**Background**

Small machine shops run lathes around the clock but can't staff every shift. They need a six-axis collaborative robot arm with an air gripper and its hoses, standing beside one lathe. It takes steel rings from a tray, loads them into the chuck and brings them back, with people walking past. We expect to sell 3,000 a year.

**Goals**

- Carry 5 kg at the tool flange, gripper included. The rings weigh up to 2.5 kg, are 10 mm thick and are held by their bores, 64 to 70 mm.
- Reach at least 800 mm from the shoulder axis to the last wrist axis.
- Turn every joint at 180°/s or more, and repeat within ±0.05 mm.
- Seat the ring against the chuck as the gripper lets go, and blow chips away first.
- Let every axis make a full turn each way while setting up, with wires and hoses in place.
- Offer 24 V and signals at the wrist for later tools.

**Constraints**

- Under 30 kg complete, so that two people can lift it.
- Stop on contact with a person (ISO 10218-1, ISO/TS 15066). When power fails, the arm must stop and hold its load; when air fails, the gripper must keep its ring.
- IP54, in coolant mist and chips.
- The cell's controller supplies 48 V, 200 W on average, behind a 16 A breaker, with CAN. Air is at 6 bar.
- The riser has four M8 threads on a 148 mm circle and two 6 mm dowels on the same circle, 10 mm off its centre line. Tools fit ISO 9409-1-50-4-M6.
- Works cost under €6,000, without the controller.
- We have turning, milling, sheet-metal and assembly shops. Suppliers offer castings, forgings, extrusions, mouldings, stampings, heat treatment, coatings, circuit boards and drive components.

## Design

### What a stretched arm asks of its joints

I number the joints J1 (base) to J6 (tool). Links of 408 and 376 mm and a wrist offset of 102.5 mm give a reach of 886.5 mm. The tool face can lie 408 + 376 + √(102.5² + 94²) = 923 mm from J2.

- **J2, payload:** 5 kg × 9.81 × 0.923 m = 45 N m.
- **J2, own links:** about 70 N m, from estimated masses. The total is about 115 N m.
- **J4:** ring, gripper and wrist together put about 12 N m on it at worst, also estimated.

So the shoulder needs about ten times the torque of the wrist.

### Choices that fix the layout

| Question | Chosen | Alternative | Why it loses |
|---|---|---|---|
| Reducer | Strain wave gear | Planetary | One arcminute of backlash is 0.27 mm at 923 mm |
| Joint sizes | Three large, three small | Six large | About 9 kg more, so near 35 kg |
| Elbow | Bend that sets the forearm 121.5 mm beside the upper arm | Both tubes in one plane | They collide on folding; side by side they clear by 41 mm |
| Sensing contact | Motor current | Six torque sensors | Cost |
| Air lines | Conduit outside | Through the joints | Four 4 mm tubes need a 9.7 mm circle; the small joint's bore is 8 mm |
| Gripper | Square to J6 | In line with J6 | In line, J6 only spins it about its own axis; square, a quarter turn of J6 points it from a flat tray to the chuck |

The cost aim decides the sensing, and favours two joint sizes over six: each shell, cap and board is then made 9,000 times a year.

### One spigot centres the gear

| | Large | Small |
|---|---|---|
| Gear | size 25, 120:1 | size 14, 100:1 |
| Motor torque | 1.6 N m | 0.3 N m |
| Joint, rated / peak | 133 / 207 N m | 13.5 / 34 N m |
| Speed | 223°/s | 237°/s |

At 70% efficiency the large motor gives 1.6 × 120 × 0.7 = 134 N m. The small one gives 21 N m, more than its joint's rating.

A die-cast shell is a poor reference for a precision gear. The motor housing therefore passes through the shell's web and enters the crossed roller bearing by 4.5 mm. This spigot and the circular spline's seat are turned in one chucking, and the shell stands 0.1 mm clear of the bearing. The wave generator is pressed onto the shaft with retaining compound, so it adds no lost motion.

Two absolute encoder rings, one on the rotor and one on the output, face one read head.

### Stopping without shearing anything

A friction brake on the rotor needs hundreds of newtons of spring force, and its coil must pull all of that off. I use a 6 mm sprung pin that rises between the arms of a star on the rotor. Its solenoid gives about 2 N.

A rigid catch would shear at speed, so the star slips between bronze washers. It slips at 2.3 N m, or 2.3 × 120 = 276 N m at a large joint, 2.4 times the static load. A small joint slips at 30 N m.

The price is sag. The rotor may turn 90° before the pin catches, which is 0.75° at J2 and 12 mm at the tool. J3 and J4 can add 7 and 2 mm, and any slip comes on top. A hand under the ring could be crushed, so a 48 V buffer, still to be sized, must let the drives stop the arm and lift it until each pin can rise right behind an arm of its star.

### Couplings and tubes that outlast the brake

Each joint ends in a keyhole flange. Ten screws stand in the neighbouring link; the flange passes over their heads, twists, and is tightened through the gap. At 5 kN and a friction of 0.15, ten M4 on a 98 mm circle hold 367 N m. The small coupling's ten M3, at 2.3 kN on 62 mm, hold 107 N m. Both exceed the brake's slip.

The upper tube is 86 mm outside with an 8 mm wall. Twelve M4 at each end hold 349 N m, and a dowel sets J3 parallel to J2. The forearm is 75 × 5 mm, bonded to its flanges and cross-pinned. Under 5 kg the two tubes bend the tool down by about 0.06 and 0.03 mm.

### Wires inside, air outside

Power and CAN run through the hollow joints from board to board, gripped on both sides of each axis so that the twist stays off the terminals. The hardest cycle draws 14 A, so each pole is two 0.75 mm² wires through J1 and J2.

The valves sit on the upper arm. The hose pack has free loops of 600 mm at the elbow and 840 mm at the wrist. The air and coil feed has loops of 610 and 640 mm at J1 and J2.

### Holding a ring by its bore

Three serrated pins span 61 to 73 mm. At 190 N a jaw and a friction of 0.3 they hold 171 N, against 25 N of ring. A sprung plate seats the ring when the pins let go. Air through the gripper's middle clears chips, and a check valve keeps the grip pressure, but not while that air or the gripper's purge air flows, as it serves both valves. A pilot-operated check valve at the gripper must hold the grip.

### Materials and processes

| Pieces | Material | Process | What it asks of the shape |
|---|---|---|---|
| Shells | A380 | Die casting, milling | 1° core draft, 2° in the pockets |
| Base | A356 | Gravity die casting, milling | 2° draft |
| Elbow bend | A356 | Gravity die casting round a sand core | 5 mm wall; the curved inside can't be drawn |
| Caps; sliding rings | PC-ABS; acetal | Injection moulding | Thin, even walls |
| Sealing bands | NBR | Pressing | Moulded 1.8% under their seat |
| Arm tubes, collars, flanges, housings | 6061-T6 | Turning, milling, drilling | Round sections |
| Rotor shafts, brake pins, finger pins | 42CrMo4 | Turning, hardening, grinding | Grinding stock |
| Brake stars; washers | C45; phosphor bronze | Blanking | Flat parts |
| Bracket back and deck | 6061-T6 | Sawn flat bar, milled and drilled | Stock thickness |
| Bracket sides, pusher plate, base cover, valve plate | Aluminium or 304 sheet | Laser cutting | Flat outlines |

Gears, bearings, motors, encoders, solenoids, seals, the gripper, the valves and the conduit parts are bought.

### From the base outward

Each joint is built as a unit. The arm then grows from the base: feed the wires, enter the keyholes, twist, fit the radial locating screw, tighten, and draw the band over the gap. The base cover is to be bedded in silicone sealant once J1 is wired. Caps go on after the wiring, and the gripper and hoses last.

For service, four or three screws free a cap and expose the board; brake and encoders lie under it.

### Check against the brief

| Target | Verdict |
|---|---|
| 5 kg | Met at rest, on estimated masses: 115 of 133 N m at J2, 12 of 13.5 at J4 with the heaviest ring. The wrist margin is thin, and a full 5 kg as far out as the ring would exceed it. Before release the parts must be weighed, the load's permitted distance derived from that, and the torque in motion worked out |
| Reach 800 mm | Met: 886.5 mm |
| 180°/s | Met by rating: 223 and 237°/s; loaded speed to be tested |
| ±0.05 mm | To be tested |
| Rings, 64 to 70 mm bore | Bores met: 61 to 73 mm. A solid 2.5 kg ring is about 210 mm across and strikes J5's cap when J6 turns the gripper toward it, so J6 must avoid that angle |
| Seating and blowing off | To be tested |
| Full turns | Partly missed. The hoses allow J1 to J3 in any combination, but wrist axes only one at a time; with J4 and J5 both wound up, the loop is too short. Past about 160° of fold the wrist meets the shoulder, so J3 can't turn fully in any order. Nor can J2, which would swing the elbow through the riser, 408 − 122 = 286 mm below the foot; will the buyer accept both? The gripper can also strike the forearm and pinch the conduit, so the controller must order these moves. How the wires inside bear the twist is to be tested |
| 24 V and signals at the wrist | Met: own board and eight-pin socket, for 24 V, ground and six signals |
| Under 30 kg | Met by estimate: 25.8 kg, which leaves 4.2 kg for the buffer and the gripper's valve |
| Stop on contact | To be tested; gear friction blurs what motor current shows. Speed near people must be capped where measured forces meet ISO/TS 15066. ISO 10218-1 isn't shown: the reliability of the circuit that stops the arm has to be worked out |
| Hold without power | Partly missed: the load is held with 2.4 times in hand, but without the buffer it sags by up to 21 mm at the tool, plus slip |
| Hold without air | Missed while blowing or purging; otherwise to be tested for leakage |
| IP54 | To be tested. Fitted dry, the base cover would rely on the riser to keep mist out, and its screw heads leave only 0.5 mm for a gasket, so it is to be bedded in silicone sealant. Coolant can crack stressed PC-ABS, so the screwed caps need a soak test too |
| 48 V, 200 W, 16 A | 14 A in the hardest cycle; average to be tested |
| Riser and tool faces | Met: four 8.5 mm holes for M8 and two 6 mm dowel holes on 148 mm, the dowels 10 mm off the centre line; at the tool four M6 and a 6 mm pin hole on 50 mm, a 63 mm spigot and a 31.5 mm recess |
| €6,000 | Not costed. Two joint sizes, no torque sensors and cast shells serve it, but made and bought parts must be priced at 3,000 arms a year before release |
| Running around the clock | Not shown: the life of gears, bearings and hoses has to be worked out for this duty |

To do next; the model that follows lacks the buffer, the gripper's valve and the base cover's sealant, and its release waits for that sealant, for these four steps, and for the weighing, tests, calculations and pricing named above:

1. Size the buffer for a stop from full speed and the lift after it, find its place, and have the drives lift the arm before the pins rise.
2. Fit the gripper's valve: find its place at the bracket, and branch its pilot air off the line that shuts the jaws.
3. Measure contact forces and cap the speed to suit.
4. Ask the buyer about J2 and J3.

design.py (build123d, millimetres) builds the pieces and their assembly, and ends with product, the parts list, where each made piece names the folder of its shop programs. Its other words: bodies: what moves as one, the first standing still; joins: how the copies of a body hold; joints: a tree, each at 0 in the pose drawn; stops: copies that meet at the end of a range; couples: gears, screws, belts and cables; followers: pushed along until they touch; springs: their two ends; order: each copy with the way it comes from, and how far; show: about six seconds of the product at work; stands: false if it is held, hung or bolted down; mounted: what a wall, door or bench holds; part_of: the larger machine; yearly: how many are made in a year; spec: the ratings, loads, sizes and flows of such a product; drives: what moves each axis; tools: tool points with their payload; harnesses: wires and cables with their ends, holds and runs, cut to length; tolerances: datums, sizes and fits that matter, by piece. Part 1 of 4:

FILE: design.py
"""Six-axis collaborative arm for 5 kg, with a three-jaw air gripper and its hose pack."""
import math
from collections import namedtuple
from functools import cache
from types import SimpleNamespace

from build123d import *


# ---- Links
SHOULDER_HEIGHT = 122
UPPER_ARM = 408
ELBOW_OFFSET = 121.5
FOREARM = 376
TOOL_LENGTH = 94

UPPER_SLOPE = 116
FOREARM_SLOPE = 28
SOCKET_HEADING = 80
TOOL_HEADING = 15
TOOL_CLOCK = 15  # the tool socket stands this far above the bracket's side

# ---- Joint modules (large, small). The origin is where the neck's axis, +x, meets the joint's; +z points to the cap.
MODULE_SIZES = dict(
    name=("Large", "Small"),
    barrel_d=(118, 77.5),
    neck_d=(116, 76),
    rim_x=(70, 49.5),  # end of the neck
    mate_z=(-70.5, -53),  # rim of the neighbour's neck
    front_z=(-62, -44),
    seam_z=(44, 29.5),
    top_z=(81.5, 60.5),
    blend_r=(5, 4),
    crease=(((-62, -60), (-45, -55), (-20, -43), (8, -37), (32, -44), (50, -58), (62, -72)),
            ((-41, -43), (-30, -39), (-14, -30), (5, -25), (21, -30), (33, -39), (41, -48))),
    # bayonet coupling
    flange_d=(110, 71),
    pilot=(8, 7),
    coupling_pcd=(98, 62),
    coupling_screw=((4, 16), (3, 12)),
    coupling_washer=((8, 1), (6, 0.5)),
    keyhole_d=(9, 7),
    twist=(10, 12),
    rib=(2.4, 1.6),
    rib_rings=((15, 38), (9, 23.5)),
    window_w=(15, 9),
    ring_wall=(2.2, 1.7),
    # cap
    cap_wall=(2.6, 2.1),
    cap_corner=(1.5, 2.5),
    crown=(9, 2.5),  # its height above the shoulder
    facet=((46, 22), (23, 17)),  # where the two sloping flats begin, and their angle
    notch_w=(9.6, 7),
    post_r=(48.5, 30),
    post_angles=((45, 135, 225, 315), (60, 180, 300)),
    # crossed roller bearing, ordered to these sizes and holes
    cross_d=(108, 70),
    race_d=(80, 49),
    cross_z=(-42, -33),
    cross_pilot_d=(40, 24),
    cross_screw=((5, 30), (3, 20)),
    cross_grip=(16, 10),
    web=(6, 5),
    flange_pcd=(62, 38),
    flange_screw=((5, 14), (3, 12)),
    flange_pairs=(4, 3),
    flange_dowel=((6, 16), (3, 10)),
    # strain wave gear, sizes 25 and 14, with the cup's and the wave generator's bores ordered for a hollow shaft
    ratio=(120, 100),
    spline_d=(85, 50),
    spline_w=(10, 6),
    spline_z=(-6, -7.5),
    spline_pcd=(75, 44),
    spline_screw=((4, 16), (3, 12)),
    cup_d=(63.5, 35.6),
    cup_pilot_d=(20, 13),
    cup_pcd=(38, 19),
    cup_screw=((5, 12), (4, 8)),
    gear_screws=(12, 6),
    # motor and its housing
    spigot_d=(90, 56),
    housing_d=(98, 62),
    stator_d=(85, 50),
    stator_bore=(53, 30),
    stack=(18, 10),
    winding=(6, 4),
    rotor_bore=(28, 17),
    shaft_d=(25, 15),
    shaft_bore=(18, 11),
    ball_d=(37, 24),
    ball_w=(7, 5),
    ball_ring_d=(28.8, 17.9),
    ball_lift=(1, 0),  # the large front bearing stands out of its wall, and is locked both ways
    seal_d=(32, 21),
    seal_w=(4, 3),
    housing_z=(40, 23),
    shield_z=(48, 28.5),
    shield_angles=((20, 110, 200, 290), (30, 150, 270)),
    lead_hole=((34, 303), (21.5, 308)),  # radius, angle
    lead_d=(14, 6),
    # cable tube and board
    tube_d=(15, 10),
    tube_ball_d=(21, 15),
    hub_d=(34, 27),
    hub_press=(0.04, 0.03),
    brake_angle=(80, 100),
    brake_pin_length=(8.5, 6),
    clutch_newtons=(420, 90),  # the brake star slips at 2.3 and 0.3 N m, over twice what the loaded arm puts on it
    reader_angle=(190, 193),
    board_d=(105, 68),
    grommet_bore=(4, 2.4),  # a little under the bus wires' bundle
)
SEAM_SLANT = 15
BEAD = 1  # the shell's rim stands this far out
LIP = 2  # depth of the cap's lip in the shell
REBATE = 1.1  # its rebate lies this far inside the barrel
SQUEEZED = 0.8  # O-rings keep this share of their cord
UNSTRETCHED = 0.982  # rubber bands are moulded to this share of their seat
CORE_DRAFT = 1
POCKET_DRAFT = 2
COUPLING_ANGLES = [side * a for side in (1, -1) for a in range(30, 151, 30)]
FIT = 0.04  # play of pilots, taken off the spigot
SLIP = 0.1  # play of the couplings between modules
BOND = 0.06  # play of bonded seats
PRESS = 0.02  # pins in their holes, and the wave generator on its shaft
BEARING_PRESS = 0.01
BUSH_PRESS = 0.03
SNUG = 0.01  # play of ground seats
SEAL_PRESS = 0.15
FLAT_PLAY = 0.15  # across the rotor shaft's flats
LEAD_IN = 0.5
EDGE_BREAK = 0.3  # on cut edges that a hand meets
RING_PLAY = 0.6  # between sliding ring and shell; the band's lip bridges it
RING_OPEN = 0.3  # the ring is moulded this much wider than the bearing
BAND_LIP = 0.9
RING_LAND = 3.5
CROSS_PROUD = 3  # the outer ring stands out of the shell, and guides the sliding ring
CROSS_FREE = 0.2  # the shell stands clear of the outer ring, which only the motor housing centres
SPIGOT = 4.5  # the motor housing's spigot passes the shell's web, and enters the outer ring this far
O_RING, TUBE_O_RING = 1, 1.5
CAP_CORD, CAP_CORD_ROOM = 1.5, 1
TUBE_SEAL_W = 3
WAVE_GAP, WAVE_FREE, WAVE_NEWTONS = 0.8, 1.8, 75  # more than the small gear's thrust, 49 N at peak torque
PLATE_D, PLATE_T, PLATE_PCD, PLATE_GAP = 52, 3.4, 44, 0.15  # the gap lets the plate clamp the narrowest bearing
STAR_T = 1.5
STAR_ARMS = 4
STAR_LIFT = 1.25  # above the end shield
WASHER_T, CLUTCH_SPRING_H = 0.8, 2
RETAINER_T, RETAINER_GROOVE = 0.9, (0.3, 1)  # the groove's depth and width
BRAKE_PIN_D, BRAKE_PIN_TOP, BRAKE_STROKE = 6, 0.7, 2
PIN_POCKET, PIN_ROOM = (4, 4.5), 0.7  # the spring's pocket in the pin, and the room under the pin
PIN_SPRING_D, PIN_SPRING_WIRE = 3.7, 0.3
PIN_SPRING_H = PIN_POCKET[1] + PIN_ROOM
SOLENOID_SIZE, SOLENOID_LIFT, ARMATURE, PUSH_ROD_D = (13, 16, 7.7), 3.3, (6, 3.7), 2
EAR_T = 1.5
TUBE_BALL_W = 4
CODE_T, READ_GAP, SET_SCREW = 3, 0.5, (2, 4)
HUB_T, HUB_LENGTH, HUB_SHOULDER = 3, 9, 1
BOARD_POST, CAP_POST, BOARD_T = 15, 10, 1.6
ANCHOR_SIZE = (10.5, 7, 8)
BOARD_NOTCH = (6, 20)
CAP_SEAT = 2.4
BADGE_FIELD, BADGE_RECESS = (24, 76), (46, 16, 0.3)
FACE_GROOVE = (2, 0.5)  # round the screws in the output flange: width and depth
GROMMET_CONE, GROMMET_H, GROMMET_NECK, TIE_W, TIE_T = 2.2, 5, 6, 2.5, 1


class Module(SimpleNamespace):
    """One size of joint module, and the places along its axis that follow from its sizes."""
    __hash__ = object.__hash__

    def __init__(self, column):
        super().__init__(**{size: pair[column] for size, pair in MODULE_SIZES.items()})
        self.offset = self.rim_x - self.mate_z  # 140.5 and 102.5
        self.face_z = self.mate_z - self.pilot
        self.inner_z = (self.front_z - CROSS_PROUD - 1, self.cross_z + 2)
        self.web_z = self.cross_z + self.web
        self.seal_z = self.spline_z + 1
        self.wall_z = self.seal_z + self.seal_w + 0.5 + self.ball_w
        self.ball_z = (self.wall_z - self.ball_w + self.ball_lift, self.housing_z - 2)
        self.stack_z = self.wall_z + 1 + self.winding
        self.o_ring_z = (self.cross_z - SPIGOT / 2, self.inner_z[0] + 5.5)  # on the spigot, and round the cable tube
        self.wire_way = (self.board_d / 2 - BOARD_NOTCH[0], self.seal_z)  # the flat on the motor housing: its x, and where it starts
        self.star_z = self.shield_z + STAR_LIFT
        self.star_r = self.shaft_d / 2 + 10.5
        self.washer_z = (self.star_z - CLUTCH_SPRING_H - 2 * WASHER_T, self.star_z - WASHER_T, self.star_z + STAR_T)
        self.washer_d = self.seal_d - 2
        self.cam_z = self.spline_z - self.spline_w
        self.retainer_z = (self.washer_z[2] + WASHER_T, self.cam_z - RETAINER_T)  # behind the brake, and ahead of the wave generator
        self.shaft_z = (self.cam_z - 2.2, self.retainer_z[0] + 3.15)
        self.code_z = (self.shaft_z[1] + 0.4, self.shaft_z[1] + 0.7 + TUBE_BALL_W)  # the two encoder tracks face each other
        self.end_d = self.shaft_d - 1
        self.flats = self.end_d - 1
        self.mouth_d = self.end_d + 4
        self.code_d = self.shaft_d + 9
        self.board_z = self.shield_z + BOARD_POST
        self.tube_z = (self.face_z + HUB_SHOULDER, self.code_z[1] + CODE_T)
        self.boss_z = self.board_z + BOARD_T + CAP_POST
        self.seam = Plane((0, 0, self.seam_z), (1, 0, 0), (0, 0, 1)).rotated((0, -SEAM_SLANT, 0))
        self.neck = Plane((self.rim_x - self.pilot, 0, 0), (0, 0, 1), (1, 0, 0))
        self.output = Plane.XY.offset(self.face_z)


LARGE, SMALL = Module(0), Module(1)

# ---- Base: four M8 on 148 and two dowels of 6. The casting's draft takes the foot from 172 to about 170.
FOOT_D, FOOT_T, FOOT_PCD, FOOT_SEAT = 172, 22, 148, 20
FOOT_SCREW, FOOT_DOWEL_X = 8, 10
BASE_D, BASE_BORE, BASE_DRAFT = 121, 82, 2
BASE_HEIGHT = SHOULDER_HEIGHT + LARGE.mate_z
BOSS_W, BOSS_HEIGHT, BOSS_X = 40, 42, 83
SOCKET_Z, SOCKET_THREAD, SOCKET_DEPTH = 22, 25, 15
COVER_D, COVER_T, COVER_PCD, COVER_RECESS = 104, 1.5, 94, 4.5
LUG_X, LUG_W, LUG_Z = 25, 40, 35  # inside, for the earth screw and the wires' tie

# ---- Upper arm
UPPER_D, UPPER_WALL, UPPER_SEAT_D = 86, 8, 85
COLLAR_TOP, COLLAR_FLOOR, COLLAR_SEAT = 38, 16, 12
TUBE_PCD, TUBE_SCREWS, TUBE_DOWEL = 77.5, 12, (4, 16)
UPPER_LAP = COLLAR_TOP - COLLAR_FLOOR + 0.3
UPPER_LENGTH = UPPER_ARM - 2 * (LARGE.neck.origin.X + COLLAR_FLOOR)

# ---- Elbow bend and forearm
ELBOW_RIM_X, ELBOW_WALL, ELBOW_FULLNESS = 68, 5, 2.1
ELBOW_BORES, ELBOW_FLANGES = (82, 46), (14, 11)
ELBOW_NECK = Plane((ELBOW_RIM_X - SMALL.pilot, 0, -ELBOW_OFFSET), (0, 0, -1), (1, 0, 0))
ELBOW_SEAT = Plane(LARGE.output.origin, (-1, 0, 0), (0, 0, 1))
FORE_D, FORE_WALL, FORE_GAP = 75, 5, 5
FORE_PILOT_D, FORE_LAP, FORE_BAND_D = 67, 34, 72
FORE_PIN, FORE_PIN_Z, FORE_PIN_ANGLES = (4, 8), 27, (0, 110, 250)  # uneven, so that a flange goes in one way only
FORE_PIN_PLAY, FORE_PIN_TRUE = 0.3, 0.1  # in the tube, and the position that each jig holds
FORE_SHOULDER = SMALL.pilot + FORE_GAP
FORE_LENGTH = FOREARM - SMALL.rim_x - ELBOW_RIM_X - 2 * FORE_GAP

# ---- Tool end, along J6. The flange is ISO 9409-1-50-4-M6.
TOOL_D, TOOL_SEAM_Z, TOOL_SEAT_Z, TOOL_FLOOR_Z = 75, -63, -66, -83
TOOL_PILOT_D, TOOL_ROOM_D, TOOL_MOUTH_D = 70, 55, 48
ISO_PCD, ISO_SPIGOT, ISO_RECESS, ISO_PIN = 50, (63, 7), (31.5, 8), 6
TOOL_SOCKET_Z, TOOL_SOCKET_R, TOOL_SOCKET_SEAT = -72, 47, 36
TOOL_BOARD_D, TOOL_BOARD_PCD, TOOL_BOARD_Z = 53, 46, -80.5

# ---- Bracket and gripper: x out of the tool flange, z toward the gripper
ADAPTER_D, ADAPTER_T = 70, 10
BACK_T, DECK_T, SIDE_T = 10, 8, 6
BOX_LENGTH, BOX_W, BOX_BOTTOM, BOX_TOP = 78, 76, -32, 45
WINDOW_D, WINDOW_X = 34, 34
BACK_NOTCH, BACK_NOTCH_R = 15, 6  # in the corner of the back plate, for the air tubes
TIE_HOLE = (42, 30)  # for the tie round the hoses
GRIPPER_X, GRIPPER_D, GRIPPER_H, GRIPPER_PCD = 48, 68, 40, 44
JAW_ANGLES = (60, 180, 300)
GRIPPER_PORTS = ((222, 28, 25), (222, 16, 25), (252, 13, 8))  # open, shut and purge: angle, height, and the dip of the elbow
GRIPPER_COVER, GRIPPER_COVER_PCD, GRIPPER_COVER_ANGLE = (28, 28, 2), 22, 168
JAW_R, JAW_W, JAW_TOP, JAW_STROKE = (12, 53), 14, 48, 6
JAW_SLIDE_R, JAW_LEDGE = 41, 3.5  # the slide ends here, and a ledge runs on under the finger
FINGER_H, FINGER_T, FINGER_TAPER, FINGER_SCREWS, PIN_R = 28, 12, 8, (19, 36), 27.5
GRIP_PIN, GRIP_PIN_SUNK = (6, 33), 9
TEETH, TOOTH_PITCH, TOOTH_DEPTH = 12, 1, 0.6
PUSHER_D, PUSHER_T, PUSHER_LIFT = 80, 3, 51
GUIDE_D, GUIDE_SEAT_D, GUIDE_DROP = 8, 7, 15  # bushes under the pusher plate
ROD_R, ROD_D, ROD_SUNK, ROD_THREAD = 17, 5, 3, (4, 6)

# ---- Hose pack: straps by their distance from the joint before
STRAP_W, STRAP_T = 22, 2.5
UPPER_STRAPS, FORE_STRAPS = (115, 177, 268), (107, 296)
UPPER_BUCKLES, FORE_BUCKLE = (103, 135, 135), 100
SADDLE_H = 9
CONDUIT_BORE, CONDUIT_D, FEED_BORE, FEED_D = 12, 17, 10, 14.4
EYE_WALL, EYE_LENGTH, EYE_LIFT, EYE_BRIDGE, EYE_STEM_D, EYE_STUD = 4, 18, 17, 3.6, 13, (6, 5)
UPPER_CLIP_TILT, CLIP_BOSS = 30, (16, 2)
EYE_TURNS = (30, -60, -40)  # upper arm, elbow, wrist: the eyes are set askew, so that the loops stand clear of the joints
FEED_CLIP_TURN, SHOULDER_CLIP, FOOT_EYE = -55, (-2, -40), (76, 70)  # round the lowest strap; heading and height over J2; radius and angle
FEED_EYE_TURNS = (120, -70, -168)
VALVE_TURN, VALVE_X, VALVE_W, VALVE_H = 22, (-30, 64), 38, 29  # x from the middle strap
SUB_BASE_H, COIL_X = 12, (30, 52)
VALVE_PLATE_T, VALVE_PLATE_Y, VALVE_PLATE_END = 3, (-19, 46), 14
LANE_Y, TIE_X, TIE_SLOT = 30, -52, (7, 3)  # the conduit lies beside the valves
# A push-in elbow for tube 4: its thread, the diameter of its body, and the height and reach of its mouth
Elbow = namedtuple("Elbow", "thread d lift reach")
AIR_FITTING, VALVE_ELBOW, LONG_ELBOW, THROTTLE_ELBOW = Elbow(5, 9, 11, 15), Elbow(5, 13, 10, 25), Elbow(5, 13, 24, 25), Elbow(5, 14, 10, 42)
NIPPLE_AF, NIPPLE_H = 12, 7

PITCH = {2: 0.4, 2.5: 0.45, 3: 0.5, 4: 0.7, 5: 0.8, 6: 1, 8: 1.25}
CLEARANCE = {2.5: 2.9, 3: 3.4, 4: 4.5, 5: 5.5, 6: 6.6}
CAP_HEAD = {2.5: (4.5, 2), 3: (5.5, 2.5), 4: (7, 3), 5: (8.5, 4), 6: (10, 5), 8: (13, 6)}
UP, DOWN = (Align.CENTER, Align.CENTER, Align.MIN), (Align.CENTER, Align.CENTER, Align.MAX)


# ---- Features that many pieces share
def polar(r, angle):
    return r * math.cos(math.radians(angle)), r * math.sin(math.radians(angle))


def circle_of(pcd, count, first=0):
    return [polar(pcd / 2, first + 360 * k / count) for k in range(count)]


def slope(angle):
    return math.tan(math.radians(angle))


def above(z):
    return Plane.XY.offset(z)


def below(z):
    return Plane((0, 0, z), (1, 0, 0), (0, 0, -1))


def section(*corners):
    """Half section of a round piece from corners (diameter, z) or (diameter, z, chamfer); a bare number between two is an arc's radius."""
    points = [c for c in corners if isinstance(c, tuple)]
    with BuildSketch(Plane.XZ) as half:
        with BuildLine():
            last, radius = points[-1], None
            for corner in corners:
                if not isinstance(corner, tuple):
                    radius = corner
                    continue
                ends = (last[0] / 2, last[1]), (corner[0] / 2, corner[1])
                RadiusArc(*ends, radius) if radius else Line(*ends)
                last, radius = corner, None
        make_face()
        for d, z, size in (c for c in points if len(c) == 3):
            chamfer(half.vertices().sort_by_distance((d / 2, z, 0))[0], size)
    return half.sketch


def ring(inside, outside, z0, z1):
    return section((inside, z0), (outside, z0), (outside, z1), (inside, z1))


# A pattern of holes in a face. kind: plain, reamed, tapped (blind) or threaded (through); sink: a counterbore's diameter and depth, or a countersink's diameter.
Holes = namedtuple("Holes", "face spots d depth kind sink", defaults=("plain", ()))


def drilled_depth(holes):
    return holes.depth + 2 * PITCH[holes.d] if holes.kind == "tapped" else holes.depth


def drill(*patterns):
    """Cuts hole patterns into the piece that is being built."""
    for holes in patterns:
        with Locations(*(holes.face.location * Pos(*spot) for spot in holes.spots)):
            Cylinder(holes.d / 2, holes.depth, align=DOWN, mode=Mode.SUBTRACT)
            if holes.kind == "tapped":
                Cylinder((holes.d - PITCH[holes.d]) / 2, drilled_depth(holes), align=DOWN, mode=Mode.SUBTRACT)
            if len(holes.sink) == 2:
                Cylinder(holes.sink[0] / 2, holes.sink[1], align=DOWN, mode=Mode.SUBTRACT)
            elif holes.sink:
                Cone(0, holes.sink[0] / 2, holes.sink[0] / 2, align=DOWN, mode=Mode.SUBTRACT)


def threads(*patterns):
    return [{"male": False, "d": h.d, "pitch": PITCH[h.d], "from": h.face.from_local_coords((*spot, -h.sink[1] if h.sink else 0)), "to": h.face.from_local_coords((*spot, -h.depth))}
            for h in patterns for spot in h.spots]


def thread(male, d, z0, z1, pitch=None):
    return {"male": male, "d": d, "pitch": pitch or PITCH[d], "from": [0, 0, z0], "to": [0, 0, z1]}


def coupling_spots(m):
    return [polar(m.coupling_pcd / 2, a) for a in COUPLING_ANGLES]


def coupling_holes(m, seat):
    d, length = m.coupling_screw
    return Holes(seat, coupling_spots(m), d, length - m.pilot + 1.2, "tapped")


def locating_face(m, seat, d):
    """Where the radial locating screw meets the diameter d."""
    return Plane(seat.from_local_coords((d / 2, 0, m.pilot / 2)), seat.z_dir, seat.x_dir)


def locating_hole(m, seat, d):
    return Holes(locating_face(m, seat, d + 1), [(0, 0)], 3.1, (d + 1 - m.flange_d) / 2 + 0.5, sink=(6, 0.8))


def locating_thread(m, seat):
    return Holes(locating_face(m, seat, m.flange_d), [(0, 0)], 3, 7.5, "tapped")


def pilot_recess(m, seat):
    """Cuts the recess that centres a keyhole flange."""
    with Locations(seat):
        Cylinder(m.flange_d / 2, m.pilot, align=UP, mode=Mode.SUBTRACT)
    with Locations(seat.offset(m.pilot - LEAD_IN)):
        Cone(m.flange_d / 2, m.flange_d / 2 + LEAD_IN, LEAD_IN, align=UP, mode=Mode.SUBTRACT)


def keyholes(m):
    """Each screw head passes the wide end, and a twist brings its shank into the slot."""
    r, width = m.coupling_pcd / 2, CLEARANCE[m.coupling_screw[0]]
    with BuildSketch() as holes:
        for angle in COUPLING_ANGLES:
            with BuildLine(mode=Mode.PRIVATE):
                path = CenterArc((0, 0), r, angle, m.twist)
            SlotArc(path, width)
            with Locations(polar(r, angle + m.twist)):
                Circle(m.keyhole_d / 2)
    return holes.sketch


def seam_oval(m, r, lift=0):
    """The slanted seam's cut through a barrel of radius r, lifted along the joint's axis."""
    with BuildSketch(Pos(0, 0, lift) * m.seam.location) as oval:
        Ellipse(r / math.cos(math.radians(SEAM_SLANT)), r)
    return oval.sketch.face()


def disc(r, z):
    with BuildSketch(above(z)) as flat:
        Circle(r)
    return flat.sketch.face()


def post_spots(m):
    return [polar(m.post_r, a) for a in m.post_angles]


# ---- Shell
@cache
def shell_skin(m):
    r, length = m.barrel_d / 2, 2 * m.barrel_d
    with BuildPart() as skin:
        Cylinder(r, length, rotation=(0, 0, 180))
        with BuildSketch(Plane((0, 0, 0), (0, 0, 1), (1, 0, 0))):
            Circle(m.neck_d / 2)
        extrude(amount=m.rim_x)
        fillet(skin.edges().filter_by(GeomType.BSPLINE), m.blend_r)
        # ahead of the curved crease the barrel steps down to the neck's diameter
        with BuildSketch(Plane.XZ):
            with BuildLine():
                Spline(*m.crease)
                Polyline(m.crease[-1], (m.crease[-1][0], -length), (m.crease[0][0], -length), m.crease[0])
            make_face()
        extrude(amount=m.barrel_d, both=True, mode=Mode.SUBTRACT)
        Cylinder(m.neck_d / 2 + 0.1, -m.front_z, rotation=(0, 0, 180), align=DOWN)
        split(bisect_by=above(m.front_z), keep=Keep.TOP)
        # bead along the seam
        loft([seam_oval(m, r - 0.5, -6.5), seam_oval(m, r + BEAD, -2.5), seam_oval(m, r + BEAD, 2)], ruled=True)
        split(bisect_by=m.seam, keep=Keep.BOTTOM)
    return skin.part


@cache
def shell_room(m, stock=0):
    """The room behind the web, with the rebate for the cap's lip."""
    r, depth = m.cross_d / 2, m.top_z - m.web_z
    rebate = m.barrel_d / 2 - REBATE
    with BuildPart() as room:
        with Locations(above(m.web_z + stock)):
            Cone(r, r + depth * slope(CORE_DRAFT), depth, align=UP)
        loft([seam_oval(m, rebate, -LIP - CAP_CORD_ROOM), seam_oval(m, rebate + 0.2, 1)])
    return room.part


@cache
def neck_pockets(m):
    """The cored pockets between the ribs of the neck's face, and the window that leads the wires toward the cap."""
    hub, middle = m.rib_rings
    mouth = m.neck.offset(1)
    with BuildPart() as pockets:
        with BuildSketch(mouth) as plan:
            Circle(m.flange_d / 2 - 1.2)
            Circle(middle + m.rib, mode=Mode.SUBTRACT)
            Circle(middle)
            Circle(hub + m.rib, mode=Mode.SUBTRACT)
            for angle in (*COUPLING_ANGLES, 180):
                Rectangle(m.flange_d, m.rib, rotation=angle, align=(Align.MIN, Align.CENTER), mode=Mode.SUBTRACT)
            for angle in COUPLING_ANGLES:
                with Locations(polar(m.coupling_pcd / 2 + 4, angle)):
                    SlotCenterToCenter(8, m.coupling_screw[0] + 3, rotation=angle, mode=Mode.SUBTRACT)
            fillet(plan.vertices(), 0.8 * m.rib)
            Circle(hub)
        extrude(amount=-0.36 * m.barrel_d, taper=POCKET_DRAFT)
        Cylinder(m.barrel_d / 2 - 1.2, m.barrel_d, rotation=(0, 0, 180), mode=Mode.SUBTRACT)
        with BuildSketch(mouth):
            with Locations((middle / 2 - 3, 0)):
                RectangleRounded(middle + 4, m.window_w, 4)
        extrude(amount=-14, taper=POCKET_DRAFT)
    return pockets.part


def cross_spots(m):
    return circle_of(m.coupling_pcd, 8, 22.5)


def shell_holes(m):
    return Holes(below(m.cross_z), cross_spots(m), CLEARANCE[m.cross_screw[0]], m.web)


def motor_spots(m):
    return [polar(m.coupling_pcd / 2 + 0.5, angle) for angle in (90, 225)]


def motor_holes(m):
    """Two countersunk screws clock the motor, one way only, and hold it to the web while the bearing goes onto its spigot."""
    return Holes(below(m.cross_z), motor_spots(m), CLEARANCE[2.5], m.web, sink=(5.8,))


@cache
def make_shell(m):
    with BuildPart() as shell:
        add(shell_skin(m))
        add(shell_room(m), mode=Mode.SUBTRACT)
        # room of the crossed roller bearing, and the web's bore for the motor housing
        room = m.cross_d + CROSS_FREE
        revolve(section((0, m.front_z), (room + 1, m.front_z), (room, m.front_z + LEAD_IN), (room, m.cross_z),
                        (m.spigot_d, m.cross_z), (m.spigot_d, m.web_z - LEAD_IN), (m.spigot_d + 1, m.web_z), (0, m.web_z)), mode=Mode.SUBTRACT)
        pilot_recess(m, m.neck)
        drill(shell_holes(m), motor_holes(m), coupling_holes(m, m.neck), locating_hole(m, m.neck, m.neck_d))
        add(neck_pockets(m), mode=Mode.SUBTRACT)
    return shell.part


# ---- Cap
def cap_notches(m, width, z):
    """Slots from the cap screws out through the wall."""
    with BuildSketch(above(z)) as slots:
        for angle in m.post_angles:
            with Locations(polar(m.post_r + 8, angle)):
                SlotCenterToCenter(16, width, rotation=angle)
    return slots.sketch


def facet_planes(m, z):
    y, angle = m.facet
    return [Plane((0, side * y, z), (1, 0, 0), (0, side * slope(angle), 1)) for side in (1, -1)]


def facets(m, z):
    """Takes the two sloping flats off the cap's top."""
    for plane in facet_planes(m, z):
        split(bisect_by=plane, keep=Keep.BOTTOM)


@cache
def cap_skin(m):
    r, shoulder = m.barrel_d / 2, m.top_z - m.crown
    wall = shoulder - (0 if m is LARGE else 1.5)
    with BuildPart() as skin:
        loft([seam_oval(m, r + BEAD + 0.4), seam_oval(m, r + BEAD + 0.2, r / 12), seam_oval(m, r + 0.1, r / 12 + 1.5), disc(r - 0.9, wall)], ruled=True)
        if m is LARGE:
            revolve(section((0, wall), (2 * r - 2.4, wall), (2 * r - 2.8, m.top_z - 3.5), -3.6, (2 * r - 10, m.top_z), (0, m.top_z)))
        else:
            revolve(section((0, wall), (2 * r - 2.2, wall), -1.8, (2 * r - 5, shoulder), (2 * r - 6.5, shoulder), -3, (2 * r - 10.5, m.top_z), (0, m.top_z)))
        facets(m, m.top_z)
        if m is LARGE:  # ribs over the top and down both flats, round a plain field for the badge
            for face in (above(m.top_z), *facet_planes(m, m.top_z)):
                with BuildPart(mode=Mode.SUBTRACT):
                    with BuildSketch(face.location * Plane.XZ.location):
                        with GridLocations(4, 0, 26, 1):
                            Trapezoid(2.6, 1.6, 70, rotation=180)
                    extrude(amount=r, both=True)
                    Box(*BADGE_FIELD, 2 * m.top_z + 4, mode=Mode.SUBTRACT)
        else:
            with BuildSketch(above(m.top_z)):
                RectangleRounded(*BADGE_RECESS[:2], 2)
            extrude(amount=-BADGE_RECESS[2], taper=10, mode=Mode.SUBTRACT)
        extrude(cap_notches(m, m.notch_w, m.boss_z + CAP_SEAT), amount=5, taper=-5, mode=Mode.SUBTRACT)
    return skin.part


@cache
def cap_room(m):
    r = m.barrel_d / 2 - m.cap_wall
    ceiling = m.top_z - m.cap_wall - 0.6
    with BuildPart() as room:
        loft([seam_oval(m, r - 0.2, -LIP - 1), disc(r - 1, ceiling - m.cap_corner), disc(r - 1 - m.cap_corner, ceiling)], ruled=True)
        facets(m, ceiling + 0.3)
        extrude(cap_notches(m, m.notch_w + 3.7, m.boss_z), amount=6, taper=-5, mode=Mode.SUBTRACT)
    return room.part


@cache
def cap_lip(m):
    r = m.barrel_d / 2 - 1.3
    with BuildPart() as lip:
        loft([seam_oval(m, r, -LIP), seam_oval(m, r + 0.1)])
    return lip.part


@cache
def make_cap(m):
    with BuildPart() as cap:
        add(cap_skin(m))
        add(cap_lip(m))
        add(cap_room(m), mode=Mode.SUBTRACT)
        drill(Holes(above(m.boss_z + CAP_SEAT), post_spots(m), CLEARANCE[3], CAP_SEAT))
    return cap.part


@cache
def make_cap_seal(m):
    """A ring of sponge cord under the cap's lip, squeezed by a third."""
    with BuildPart() as seal:
        oval = seam_oval(m, m.barrel_d / 2 - REBATE - 0.55 * CAP_CORD, -LIP - CAP_CORD_ROOM / 2).outer_wire()
        with BuildSketch(Plane(oval @ 0, z_dir=oval % 0)):
            Circle(CAP_CORD / 2)
        sweep(path=oval)
    return seal.part


# ---- Gap seals
def ring_seat_d(m):
    return m.cross_d + RING_OPEN + 2 * m.ring_wall


def ring_corners(m):
    bore, z0, land, z1 = m.cross_d + RING_OPEN, m.mate_z, m.mate_z + RING_LAND, m.front_z - RING_PLAY
    return (bore + 0.2, z0), (m.neck_d - 0.2, z0), (m.neck_d, land), (ring_seat_d(m) + 0.15, land), (ring_seat_d(m) - 0.4, z1), (bore, z1)


@cache
def make_sliding_ring(m):  # drawn as moulded; fitted, the band draws the slit shut and the bore onto the bearing's outer ring
    """Slit once, so that it springs open and frees the coupling screws."""
    with BuildPart() as slider:
        revolve(section(*ring_corners(m)))
        with BuildSketch(Plane.YZ):
            with Locations((0, (m.mate_z + m.front_z) / 2)):
                Trapezoid(1.3, m.front_z - m.mate_z + 1, 89)
        extrude(amount=-m.neck_d, mode=Mode.SUBTRACT)
    return slider.part


@cache
def make_sealing_band(m):
    """Stretched by 1.6 and 0.9 on the shut ring, twice what its moulding scatters. Its greased lip presses on the shell's front, and so the ring on the neighbour's rim."""
    bore, outside, z0, z1 = UNSTRETCHED * ring_seat_d(m), m.neck_d, m.mate_z + RING_LAND, m.front_z - RING_PLAY
    with BuildPart() as band:
        revolve(section((bore, z0), (outside, z0), (outside, z1), (outside - 1.8, z1 + BAND_LIP), (outside - 2.4, z1 + BAND_LIP), (outside - 2.8, z1), (bore, z1)))
    return band.part


@cache
def make_forearm_band():
    with BuildPart() as band:
        revolve(ring(UNSTRETCHED * FORE_BAND_D, FORE_D + 0.4, SMALL.pilot, FORE_SHOULDER))
    return band.part


# ---- Base
BASE_SEAT = above(BASE_HEIGHT - LARGE.pilot)
BASE_SOCKET = Plane((BOSS_X, 0, SOCKET_Z), (0, 1, 0), (1, 0, 0))
FOOT_HOLES = Holes(above(FOOT_T), circle_of(FOOT_PCD, 4, 45), 8.5, FOOT_T, sink=(15, FOOT_T - FOOT_SEAT))
FOOT_DOWELS = Holes(below(0), [(FOOT_DOWEL_X, side * math.sqrt((FOOT_PCD / 2) ** 2 - FOOT_DOWEL_X ** 2)) for side in (1, -1)], 6, FOOT_T, "reamed")
FOOT_EYE_HOLE = Holes(above(FOOT_T), [polar(*FOOT_EYE)], EYE_STUD[0], EYE_STUD[1] + 3, "tapped")
COVER_HOLES = Holes(below(COVER_RECESS), circle_of(COVER_PCD, 4, 45), 2.5, 5.5, "tapped")
POST_HOLE, EARTH_HOLE = (Holes(below(LUG_Z), [(LUG_X + 6, y)], d, BASE_SEAT.origin.Z - LUG_Z, "threaded") for y, d in ((-6.5, 3), (12, 4)))


@cache
def base_room():
    with BuildPart() as room:
        Cone(BASE_BORE / 2 + BASE_HEIGHT * slope(BASE_DRAFT), BASE_BORE / 2, BASE_HEIGHT, align=UP)
        with BuildSketch(above(LUG_Z)):
            with Locations((LUG_X, 0)):
                RectangleRounded(LUG_W, LUG_W, 4, align=(Align.MIN, Align.CENTER))
        with BuildSketch(above(BASE_HEIGHT)):
            with Locations((LUG_X - 0.6, 0)):
                RectangleRounded(LUG_W + 1.2, LUG_W + 1.2, 4.6, align=(Align.MIN, Align.CENTER))
        loft(mode=Mode.SUBTRACT)
    return room.part


@cache
def base_body():
    with BuildPart() as body:
        Cone(FOOT_D / 2, FOOT_D / 2 - FOOT_T * slope(BASE_DRAFT), FOOT_T, align=UP)
        fillet(body.edges().sort_by(Axis.Z)[-1], 1.5)
        Cone(BASE_D / 2 + BASE_HEIGHT * slope(BASE_DRAFT), BASE_D / 2, BASE_HEIGHT, align=UP)
        fillet(body.edges().filter_by(GeomType.CIRCLE).filter_by_position(Axis.Z, FOOT_T - 0.1, FOOT_T + 0.1).sort_by(SortBy.RADIUS)[0], 2)
        chamfer(body.edges().sort_by(Axis.Z)[-1], 1)
        with BuildSketch():
            Rectangle(FOOT_D / 2 + 1, BOSS_W + 3, align=(Align.MIN, Align.CENTER))
        extrude(amount=BOSS_HEIGHT, taper=BASE_DRAFT)
        add(base_room(), mode=Mode.SUBTRACT)
    return body.part


def make_base():
    with BuildPart() as base:
        add(base_body())
        split(bisect_by=BASE_SOCKET, keep=Keep.BOTTOM)
        chamfer(base.faces().sort_by(Axis.Z)[0].outer_wire().edges(), EDGE_BREAK)  # the edge of the socket's seat is broken too
        Cylinder(COVER_D / 2 + 0.5, COVER_RECESS, align=UP, mode=Mode.SUBTRACT)
        Cone(COVER_D / 2 + 0.5 + EDGE_BREAK, COVER_D / 2 + 0.5, EDGE_BREAK, align=UP, mode=Mode.SUBTRACT)
        pilot_recess(LARGE, BASE_SEAT)
        drill(FOOT_HOLES, FOOT_DOWELS, FOOT_EYE_HOLE, COVER_HOLES, POST_HOLE, EARTH_HOLE, coupling_holes(LARGE, BASE_SEAT), BASE_LOCATING,
              Holes(BASE_SOCKET, [(0, 0)], SOCKET_THREAD - 1.5, BOSS_X - 30, sink=(SOCKET_THREAD, SOCKET_DEPTH)))
    return base.part


BASE_LOCATING = Holes(locating_face(LARGE, BASE_SEAT, BASE_D + 1), [(0, 0)], 3.1, 7, sink=(6, 0.8 + (BASE_D - LARGE.neck_d) / 2))


def make_base_cover():
    with BuildPart() as cover:
        Cylinder(COVER_D / 2, COVER_T, align=UP)
        drill(Holes(above(COVER_T), COVER_HOLES.spots, CLEARANCE[2.5], COVER_T))
    return cover.part


# ---- Upper arm
# At each end twelve screws at 5 kN hold 349 N m, and the dowel, which sets J3 parallel to J2, bears 380; J1's brake slips at 276.
TUBE_SPOTS, TUBE_DOWEL_SPOT = circle_of(TUBE_PCD, TUBE_SCREWS, 180 / TUBE_SCREWS), (TUBE_PCD / 2, 0)
COLLAR_HOLES = Holes(above(COLLAR_TOP), coupling_spots(LARGE), CLEARANCE[4], COLLAR_TOP, sink=(7.6, COLLAR_TOP - COLLAR_SEAT))
COLLAR_TUBE_HOLES = Holes(above(COLLAR_FLOOR), TUBE_SPOTS, CLEARANCE[4], COLLAR_FLOOR - LARGE.pilot)
COLLAR_DOWEL_HOLE = Holes(above(COLLAR_FLOOR), [TUBE_DOWEL_SPOT], TUBE_DOWEL[0] - PRESS, COLLAR_FLOOR - LARGE.pilot, "reamed")
UPPER_TUBE_HOLES = [Holes(face, TUBE_SPOTS, 4, 9.5, "tapped") for face in (above(UPPER_LENGTH), below(0))]
UPPER_DOWEL_HOLES = [Holes(end.face, [TUBE_DOWEL_SPOT], TUBE_DOWEL[0] + FIT, TUBE_DOWEL[1] / 2 + 1, "reamed") for end in UPPER_TUBE_HOLES]


def collar_section():
    spigot, skirt = LARGE.flange_d - SLIP, LARGE.pilot + 0.3
    return section((88, 0, EDGE_BREAK), (spigot, 0, LEAD_IN), (spigot, skirt), (LARGE.neck_d, skirt, LEAD_IN), (LARGE.neck_d, 14), -24, (106, 28), (90, COLLAR_TOP),
                   (UPPER_SEAT_D, COLLAR_TOP, LEAD_IN), (UPPER_SEAT_D, COLLAR_FLOOR), (68, COLLAR_FLOOR), (68, LARGE.pilot, 1), (88, LARGE.pilot))


@cache
def make_collar():
    with BuildPart() as collar:
        revolve(collar_section())
        drill(COLLAR_HOLES, COLLAR_TUBE_HOLES, COLLAR_DOWEL_HOLE, locating_thread(LARGE, Plane.XY))
    return collar.part


def upper_tube_section():
    bore, seat, lap, end = UPPER_D - 2 * UPPER_WALL, UPPER_SEAT_D - FIT, UPPER_LAP, UPPER_LENGTH
    return section((bore, 0), (seat, 0, 0.6), (seat, lap), (UPPER_D, lap), (UPPER_D, end - lap), (seat, end - lap), (seat, end, 0.6), (bore, end))


def make_upper_tube():
    with BuildPart() as tube:
        revolve(upper_tube_section())
        drill(*UPPER_TUBE_HOLES, *UPPER_DOWEL_HOLES)
    return tube.part


# ---- Elbow bend and forearm
def elbow_sections(wall):
    """Circles that fan round the bend, from the large coupling to the small one."""
    x, z = ELBOW_NECK.origin.X, LARGE.face_z
    large, small, drop = LARGE.neck_d / 2, SMALL.neck_d / 2, ELBOW_OFFSET + LARGE.face_z
    faces = []
    for angle in range(0, 91, 15):
        c, s = (round(abs(v), 9) ** (2 / ELBOW_FULLNESS) for v in polar(1, angle))
        inner = Vector(x - (x - large) * c, 0, z - (drop - small) * s)
        outer = Vector(x - (x + large) * c, 0, z - (drop + small) * s)
        with BuildSketch(Plane((inner + outer) / 2, inner - outer, (inner - outer).cross(Vector(0, -1, 0)))) as cut:
            Circle((inner - outer).length / 2 - wall)
        faces.append(cut.sketch.face())
    return faces


@cache
def elbow_skin():
    with BuildPart() as skin:
        loft(elbow_sections(0))
        large, small = skin.faces().filter_by(GeomType.PLANE).sort_by(SortBy.AREA, reverse=True)
        extrude(large, LARGE.pilot, dir=ELBOW_SEAT.z_dir)
        extrude(small, SMALL.pilot, dir=ELBOW_NECK.z_dir)
    return skin.part


@cache
def elbow_room():
    with BuildPart() as room:
        loft(elbow_sections(ELBOW_WALL))
        for seat, flange in zip((ELBOW_SEAT, ELBOW_NECK), ELBOW_FLANGES):
            split(bisect_by=seat.offset(-flange), keep=Keep.BOTTOM)
        for seat, flange, bore in zip((ELBOW_SEAT, ELBOW_NECK), ELBOW_FLANGES, ELBOW_BORES):
            with Locations(seat.offset(-flange - 1)):
                Cylinder(bore / 2, flange + 35, align=UP)
    return room.part


def make_elbow_bend():
    with BuildPart() as bend:
        add(elbow_skin())
        add(elbow_room(), mode=Mode.SUBTRACT)
        for m, seat in ((LARGE, ELBOW_SEAT), (SMALL, ELBOW_NECK)):
            pilot_recess(m, seat)
            drill(coupling_holes(m, seat), locating_hole(m, seat, m.neck_d))
    return bend.part


def cross_pin_holes(d, z, play, kind):
    return [Holes(Plane((*polar(d / 2, angle), z), (0, 0, 1), polar(1, angle)), [(0, 0)], FORE_PIN[0] + play, FORE_WALL, kind) for angle in FORE_PIN_ANGLES]


FORE_TUBE_HOLES = [hole for z in (FORE_PIN_Z, FORE_LENGTH - FORE_PIN_Z) for hole in cross_pin_holes(FORE_D, z, FORE_PIN_PLAY, "plain")]
FORE_FLANGE_HOLES = cross_pin_holes(FORE_PILOT_D, FORE_SHOULDER + FORE_PIN_Z, -PRESS, "reamed")


def forearm_tube_section():
    mouth = [(FORE_D, 0, 0.3), (FORE_PILOT_D, 0, LEAD_IN), (FORE_PILOT_D, FORE_LAP + 1), (FORE_D - 2 * FORE_WALL, FORE_LAP + 1)]
    return section(*mouth[::-1], *((d, FORE_LENGTH - z, *edge) for d, z, *edge in mouth))


def make_forearm_tube():
    with BuildPart() as tube:
        revolve(forearm_tube_section())
        drill(*FORE_TUBE_HOLES)
    return tube.part


FORE_WAIST = (52, SMALL.pilot, FORE_SHOULDER - 1.5)  # room for the screw heads and their spanner


def forearm_flange_section():
    rim, pilot, end, (waist, w0, w1) = SMALL.flange_d - SLIP, FORE_PILOT_D - BOND, FORE_SHOULDER + FORE_LAP, FORE_WAIST
    return section((42, 0, 1), (rim, 0, LEAD_IN), (rim, w0), (waist, w0), (waist, w1), (FORE_BAND_D, w1), (FORE_BAND_D, FORE_SHOULDER), (pilot, FORE_SHOULDER),
                   (pilot, end, 1), (59, end), (59, w1 + 6), (42, w1 + 6, 1))


@cache
def make_forearm_flange():
    """Bonded into the tube up to its shoulder, in a fixture that clocks both flanges by their keyholes. Three flush cross pins lock it:
    they are pressed into the flange only, and the same epoxy beds them in the tube's wider holes."""
    with BuildPart() as flange:
        revolve(forearm_flange_section())
        extrude(keyholes(SMALL), amount=SMALL.pilot, dir=(0, 0, 1), mode=Mode.SUBTRACT)
        drill(locating_thread(SMALL, Plane.XY), *FORE_FLANGE_HOLES)
    return flange.part


# ---- Tool end
TOOL_SPOTS = circle_of(SMALL.coupling_pcd, 12, 15)
TOOL_BODY_HOLES = (Holes(SMALL.output, coupling_spots(SMALL), 3, SMALL.face_z - TOOL_SEAT_Z, "threaded"),
                   Holes(SMALL.output, TOOL_SPOTS, CLEARANCE[2.5], SMALL.face_z - TOOL_SEAT_Z, sink=(6,)))
TOOL_REAR_HOLES = (Holes(above(TOOL_SEAT_Z), TOOL_SPOTS, 2.5, 5.5, "tapped"), Holes(above(TOOL_BOARD_Z), circle_of(TOOL_BOARD_PCD, 2, 90), 2.5, 5.5, "tapped"))
ISO_SPOTS, ISO_PIN_SPOT = circle_of(ISO_PCD, 4, 45), (-ISO_PCD / 2, 0)
ISO_HOLES = (Holes(below(-TOOL_LENGTH), ISO_SPOTS, 6, 7.5, "tapped"), Holes(below(-TOOL_LENGTH), [ISO_PIN_SPOT], ISO_PIN, 6, "reamed"))
TOOL_SOCKET = Plane((-TOOL_SOCKET_SEAT, 0, TOOL_SOCKET_Z), (0, 1, 0), (-1, 0, 0))


def tool_body_section():
    spigot = TOOL_PILOT_D - FIT
    return section((TOOL_MOUTH_D, TOOL_SEAT_Z, LEAD_IN), (spigot, TOOL_SEAT_Z, LEAD_IN), (spigot, TOOL_SEAM_Z + 0.2), (TOOL_D, TOOL_SEAM_Z + 0.2, 0.3), (TOOL_D, SMALL.mate_z),
                   (SMALL.flange_d, SMALL.mate_z, LEAD_IN), (SMALL.flange_d, SMALL.face_z), (TOOL_MOUTH_D, SMALL.face_z, LEAD_IN))


def make_tool_body():
    with BuildPart() as body:
        revolve(tool_body_section())
        drill(*TOOL_BODY_HOLES, locating_hole(SMALL, SMALL.output, TOOL_D))
    return body.part


def tool_flange_section():
    (spigot, step), (recess, depth), face, ledge = ISO_SPIGOT, ISO_RECESS, -TOOL_LENGTH, TOOL_BOARD_PCD - 5
    return section((0, face + depth), (recess, face + depth), (recess, face, LEAD_IN), (spigot, face, LEAD_IN), (spigot, face + step), (TOOL_D, face + step, 1.5),
                   (TOOL_D, TOOL_SEAM_Z, 0.3), (TOOL_PILOT_D, TOOL_SEAM_Z, LEAD_IN), (TOOL_PILOT_D, TOOL_SEAT_Z), (TOOL_ROOM_D, TOOL_SEAT_Z), (TOOL_ROOM_D, TOOL_BOARD_Z),
                   (ledge, TOOL_BOARD_Z), (ledge, TOOL_FLOOR_Z), (0, TOOL_FLOOR_Z))


def make_tool_flange():
    with BuildPart() as flange:
        revolve(tool_flange_section())
        drill(*TOOL_REAR_HOLES, *ISO_HOLES, Holes(TOOL_SOCKET.offset(2), [(0, 0)], 8, 12, sink=(13, 2)))
    return flange.part


# ---- Output side of a module
def flange_spots(m):
    spread = math.degrees((m.flange_screw[0] + 2.5) / (m.flange_pcd / 2))
    return [polar(m.flange_pcd / 2, 360 * k / m.flange_pairs + side * spread) for k in range(m.flange_pairs) for side in (1, -1)]


def hub_spots(m):
    return circle_of(m.hub_d - 7.5, 4, 45)

def flange_holes(m):
    d = m.flange_screw[0]
    return (Holes(below(m.face_z), flange_spots(m), CLEARANCE[d], m.inner_z[0] - m.face_z, sink=(CAP_HEAD[d][0] + 0.5, d + 1)),
            Holes(below(m.face_z + HUB_T), hub_spots(m), 2.5, 6, "tapped"))


def dowel_spot(m):
    return polar(m.flange_pcd / 2, 180 / m.flange_pairs)


def flange_dowel_hole(m):
    """The dowel clocks the flange on the bearing, and bears a brake stop even without the screws' friction."""
    return Holes(below(m.face_z), [dowel_spot(m)], m.flange_dowel[0] - PRESS, m.inner_z[0] - m.face_z, "reamed")


def output_flange_section(m):
    seat, bore, pilot = m.inner_z[0], m.tube_d + 4, m.cross_pilot_d - FIT / 2
    return section((m.hub_d, m.face_z, 0.3), (m.flange_d - SLIP, m.face_z, LEAD_IN), (m.flange_d - SLIP, m.mate_z, 0.3), (m.race_d - 1, m.mate_z), (m.race_d - 1, seat, LEAD_IN),
                   (pilot, seat), (pilot, seat + 2, LEAD_IN), (bore, seat + 2), (bore, m.face_z + HUB_T), (m.hub_d, m.face_z + HUB_T))


@cache
def make_output_flange(m):
    with BuildPart() as flange:
        revolve(output_flange_section(m))
        revolve(ring(m.race_d - FACE_GROOVE[0], m.race_d + FACE_GROOVE[0], m.face_z, m.face_z + FACE_GROOVE[1]), mode=Mode.SUBTRACT)
        extrude(m.output * keyholes(m), amount=m.pilot, dir=(0, 0, 1), mode=Mode.SUBTRACT)
        drill(*flange_holes(m), flange_dowel_hole(m), locating_thread(m, m.output))
    return flange.part


def hub_holes(m):
    return Holes(below(m.face_z), hub_spots(m), CLEARANCE[2.5], HUB_T, sink=(5.6,))


def tube_hub_section(m):
    z, bore, seat, boss = m.face_z, m.tube_d - 2, m.tube_d - SNUG - m.hub_press, m.tube_d + 3.5
    return section((bore, z), (m.hub_d - FIT, z), (m.hub_d - FIT, z + HUB_T, LEAD_IN), (boss, z + HUB_T), (boss, z + HUB_LENGTH, LEAD_IN), (seat, z + HUB_LENGTH, 0.3),
                   (seat, m.tube_z[0]), (bore, m.tube_z[0]))


@cache
def make_tube_hub(m):
    """Steel like the tube, so that heat doesn't loosen them: the loosest fit holds 6 or 4 N m, against 0.1 of the seal's drag."""
    with BuildPart() as hub:
        revolve(tube_hub_section(m))
        drill(hub_holes(m))
    return hub.part


def cable_tube_section(m, stock=0):
    (front, rear), bore, outside = m.tube_z, m.tube_d - 2, m.tube_d - SNUG + 2 * stock
    return section((bore, front), (outside, front, 0.4 + stock), (outside, rear, 0.4 + stock), (bore, rear))


@cache
def make_cable_tube(m):
    """Hardened and ground for its seal. It is pressed into the hub, and runs in a ball bearing beside the output encoder ring."""
    with BuildPart() as tube:
        revolve(cable_tube_section(m))
    return tube.part


def nylon_bush(hole, length):
    bore, seat = hole - 1, hole - SLIP
    with BuildPart() as bush:
        revolve(section((bore, -length), (seat, -length), (seat, 0), (hole + 2, 0), (hole + 2, 0.6), (bore, 0.6, 0.4)))
    return bush.part


@cache
def make_wire_bush(m):
    return nylon_bush(m.tube_d - 2, 4)


@cache
def make_lead_bush(m):
    """Lines the motor lead's hole through the end shield."""
    return nylon_bush(m.lead_d, m.shield_z - m.ball_z[1] - 0.5)


@cache
def make_grommet(m, hole):
    """A cable tie draws its neck onto the bus wires, so that their twist ends here and not at a terminal."""
    with BuildPart() as grommet:
        revolve(section((hole - 3, -BOARD_T), (hole, -BOARD_T, 0.3), (hole, 0), (hole + 2, 0), (hole + 2, 0.6), (GROMMET_NECK, GROMMET_CONE), (GROMMET_NECK, GROMMET_H),
                        (m.grommet_bore, GROMMET_H, 0.3), (m.grommet_bore, 0.6)))
    return grommet.part


@cache
def make_grommet_tie():
    with BuildPart() as tie:
        revolve(ring(GROMMET_NECK, GROMMET_NECK + 2 * TIE_T, GROMMET_CONE, GROMMET_CONE + TIE_W))
        with Locations((-GROMMET_NECK / 2 - TIE_T / 2, 0, GROMMET_CONE)):
            Box(3, 3.5, TIE_W + 0.5, align=(Align.MAX, Align.CENTER, Align.MIN))
    return tie.part


def outer_ring_holes(m):
    d, front = m.cross_screw[0], m.front_z - CROSS_PROUD
    return Holes(below(front), cross_spots(m), CLEARANCE[d], m.cross_z - front, sink=(CAP_HEAD[d][0] + 0.5, m.cross_z - front - m.cross_grip))


@cache
def make_cross_outer_ring(m):
    """Its register is ground to H5 with the raceway, and sits on the motor housing's spigot."""
    front, floor = m.front_z - CROSS_PROUD, m.cross_z - SPIGOT - 0.5
    with BuildPart() as outer:
        revolve(section((m.race_d + 0.1, front), (m.cross_d, front, 0.3), (m.cross_d, m.cross_z, LEAD_IN), (m.spigot_d, m.cross_z, LEAD_IN), (m.spigot_d, floor), (m.race_d + 0.1, floor)))
        drill(outer_ring_holes(m))
    return outer.part


def inner_ring_holes(m):
    (front, rear), spots = m.inner_z, circle_of(m.cup_pcd, m.gear_screws)
    return (Holes(below(front), flange_spots(m), m.flange_screw[0], 2 * m.flange_screw[0], "tapped"),
            Holes(above(rear), spots, m.cup_screw[0], m.cup_screw[1] - 1, "tapped"))


@cache
def make_cross_inner_ring(m):
    (front, rear), bore, pilot = m.inner_z, m.tube_d + 0.4, m.cup_pilot_d - SNUG
    with BuildPart() as inner:
        revolve(section((m.cross_pilot_d, front, LEAD_IN), (m.race_d, front), (m.race_d, rear), (pilot, rear), (pilot, rear + 2, 0.3), (bore, rear + 2),
                        (bore, front + 2.5, LEAD_IN), (m.cross_pilot_d, front + 2.5)))
        revolve(ring(m.tube_d, m.tube_d + 2 * SQUEEZED * TUBE_O_RING, *(m.o_ring_z[1] + side * 0.7 * TUBE_O_RING for side in (-1, 1))), mode=Mode.SUBTRACT)
        drill(*inner_ring_holes(m), Holes(below(front), [dowel_spot(m)], m.flange_dowel[0] + SLIP, m.flange_dowel[1] / 2 + 1))
    return inner.part


@cache
def make_tube_o_ring(m):
    """Shuts the gear's grease room toward the output, between inner ring and cable tube, which turn together."""
    with BuildPart() as seal:
        Torus((m.tube_d + TUBE_O_RING) / 2, TUBE_O_RING / 2)
    return seal.part


def cup_holes(m):
    boss = m.cup_screw[0] - 1
    return Holes(above(m.inner_z[1] + boss), circle_of(m.cup_pcd, m.gear_screws), CLEARANCE[m.cup_screw[0]], boss)


@cache
def make_flexspline(m):
    z, top, boss, teeth = m.inner_z[1], cup_holes(m).face.origin.Z, m.cup_pcd + 2 * m.cup_screw[0], m.spline_z - m.spline_w
    with BuildPart() as cup:
        revolve(section((m.cup_pilot_d, z), (boss, z), (boss, z + 1), (m.cup_d - 0.6, z + 1), (m.cup_d - 0.6, teeth - 1), (m.cup_d, teeth), (m.cup_d, m.spline_z),
                        (m.cup_d - 1.6, m.spline_z), (m.cup_d - 1.6, z + 1.5), (boss, z + 1.5), (boss, top), (m.cup_pilot_d, top)))
        drill(cup_holes(m))
    return cup.part


def spline_holes(m):
    return Holes(below(m.spline_z - m.spline_w), circle_of(m.spline_pcd, m.gear_screws), CLEARANCE[m.spline_screw[0]], m.spline_w)


@cache
def make_circular_spline(m):
    front = m.spline_z - m.spline_w
    with BuildPart() as spline:
        revolve(section((m.cup_d + 0.2, front, 0.3), (m.spline_d, front, 0.3), (m.spline_d, m.spline_z, LEAD_IN), (m.cup_d + 0.2, m.spline_z)))
        drill(spline_holes(m))
    return spline.part


@cache
def make_wave_generator(m):
    """Its bearing stands ahead of the circular spline, so that the entering cup is oval before the teeth meet.
    Its bore, H5, is pressed onto the shaft with retaining compound: the loosest fit alone holds 9 or 3 N m, against 2.3 or 0.5."""
    front, rear, outside, race, mouth = m.cam_z, m.spline_z, m.cup_d - 1.8, 0.78 * m.cup_d, m.shaft_z[0] - TUBE_SEAL_W
    with BuildPart() as cam:
        revolve(section((m.mouth_d, mouth, 0.3), (m.mouth_d + 4, mouth), (m.mouth_d + 4, front + 1), (race, front + 1), (race, front - 1.5), (outside, front - 1.5, LEAD_IN),
                        (outside, rear), (m.end_d, rear, 0.15), (m.end_d, front), (m.mouth_d, front)))
        # the compound fills the play at two flats in the bore, and seals them; the mouth holds the retaining ring and the tube seal
        with Locations(above(front)), GridLocations(m.flats + SLIP + 2, 0, 2, 1):
            Box(2, m.end_d / 2, m.spline_w - 1, align=UP)
    return cam.part


# ---- Motor
def shield_spots(m):
    return [polar((m.housing_d + m.stator_d + 1) / 4, a) for a in m.shield_angles]


def housing_holes(m):
    d, length = m.cross_screw
    return (Holes(below(m.web_z), cross_spots(m), d, length - m.cross_grip - m.web + 1.5, "tapped"),
            Holes(below(m.spline_z), spline_holes(m).spots, m.spline_screw[0], m.spline_screw[1] - m.spline_w + 1.6 * PITCH[m.spline_screw[0]], "tapped"),
            Holes(above(m.housing_z), shield_spots(m), 3, 8, "tapped"), Holes(below(m.web_z), motor_spots(m), 2.5, 6, "tapped"))


def o_ring_groove(m):
    return m.spigot_d - 2 * SQUEEZED * O_RING, m.o_ring_z[0] - 0.75, m.o_ring_z[0] + 0.75


def motor_housing_section(m):
    nose, spigot, flange, wall = m.cross_z - SPIGOT, m.spigot_d - SNUG, m.cross_d - 1, m.wall_z
    collar, (groove, g0, g1), seat = m.web_z + drilled_depth(housing_holes(m)[0]) + 3, o_ring_groove(m), m.spline_z - m.spline_w
    return section((m.spline_d + 1, nose), (spigot, nose, LEAD_IN), (spigot, g0), (groove, g0), (groove, g1), (spigot, g1), (spigot, m.web_z), (flange, m.web_z, LEAD_IN),
                   (flange, collar, LEAD_IN), (m.housing_d, collar), (m.housing_d, m.housing_z), (m.stator_d + 1, m.housing_z, 0.3),
                   (m.stator_d + 1, m.stack_z + m.stack + 1), (m.stator_d + BOND, m.stack_z + m.stack), (m.stator_d + BOND, m.stack_z), (m.stator_d - 1.6, m.stack_z), (m.stator_d - 1.6, wall),
                   (m.ball_d, wall, LEAD_IN), (m.ball_d, m.ball_z[0]), (m.seal_d, m.ball_z[0]), (m.seal_d, m.seal_z, 0.3), (m.cup_d + 2, m.seal_z), (m.cup_d + 2, m.spline_z),
                   (m.spline_d, m.spline_z), (m.spline_d, seat), (m.spline_d + 1, seat - 1))


PLATE_Z = LARGE.wall_z + PLATE_GAP
PLATE_HOLES = Holes(above(PLATE_Z + PLATE_T), circle_of(PLATE_PCD, 4, 45), CLEARANCE[2.5], PLATE_T, sink=(5.6,))
PLATE_THREADS = Holes(above(LARGE.wall_z), PLATE_HOLES.spots, 2.5, 6, "tapped")


@cache
def make_motor_housing(m):
    """It alone centres the gear: the spigot for the output bearing and the circular spline's seat are turned in one chucking."""
    with BuildPart() as housing:
        revolve(motor_housing_section(m))
        # a flat leads the bus wires and their plug from the neck's window straight to the end shield's notch
        with Locations((m.wire_way[0], 0, m.wire_way[1])):
            Box(m.housing_d, m.housing_d, m.housing_d, align=(Align.MIN, Align.CENTER, Align.MIN), mode=Mode.SUBTRACT)
        drill(*housing_holes(m), *[PLATE_THREADS] * (m is LARGE))
    return housing.part


def bearing_plate_section():
    bore, recess, seat, top = LARGE.ball_d - 3, LARGE.ball_d + 0.5, LARGE.ball_z[0] + LARGE.ball_w, PLATE_Z + PLATE_T
    return section((bore, seat), (recess, seat), (recess, PLATE_Z), (PLATE_D, PLATE_Z, 0.3), (PLATE_D, top), (bore, top))


@cache
def make_bearing_plate():
    """Clamps the large front bearing's outer ring. With a retaining ring ahead of the inner one, that bearing takes the gear's thrust, 221 N at most, both ways."""
    with BuildPart() as plate:
        revolve(bearing_plate_section())
        drill(PLATE_HOLES)
    return plate.part


@cache
def make_o_ring(m):
    with BuildPart() as seal:
        Torus((o_ring_groove(m)[0] + O_RING) / 2, O_RING / 2)
    return seal.part


def lip_seal(shaft, bore, z0, z1):
    case, rim = bore + SEAL_PRESS, bore - shaft
    with BuildPart() as seal:
        revolve(section((case, z0), (case, z1), (shaft + 1, z1), (shaft - 0.5, z0 + 1), (shaft + 1, z0 + 0.3), (shaft + 0.4 * rim, z1 - 1), (bore - 0.3 * rim, z1 - 1), (bore - 0.3 * rim, z0)))
    return seal.part
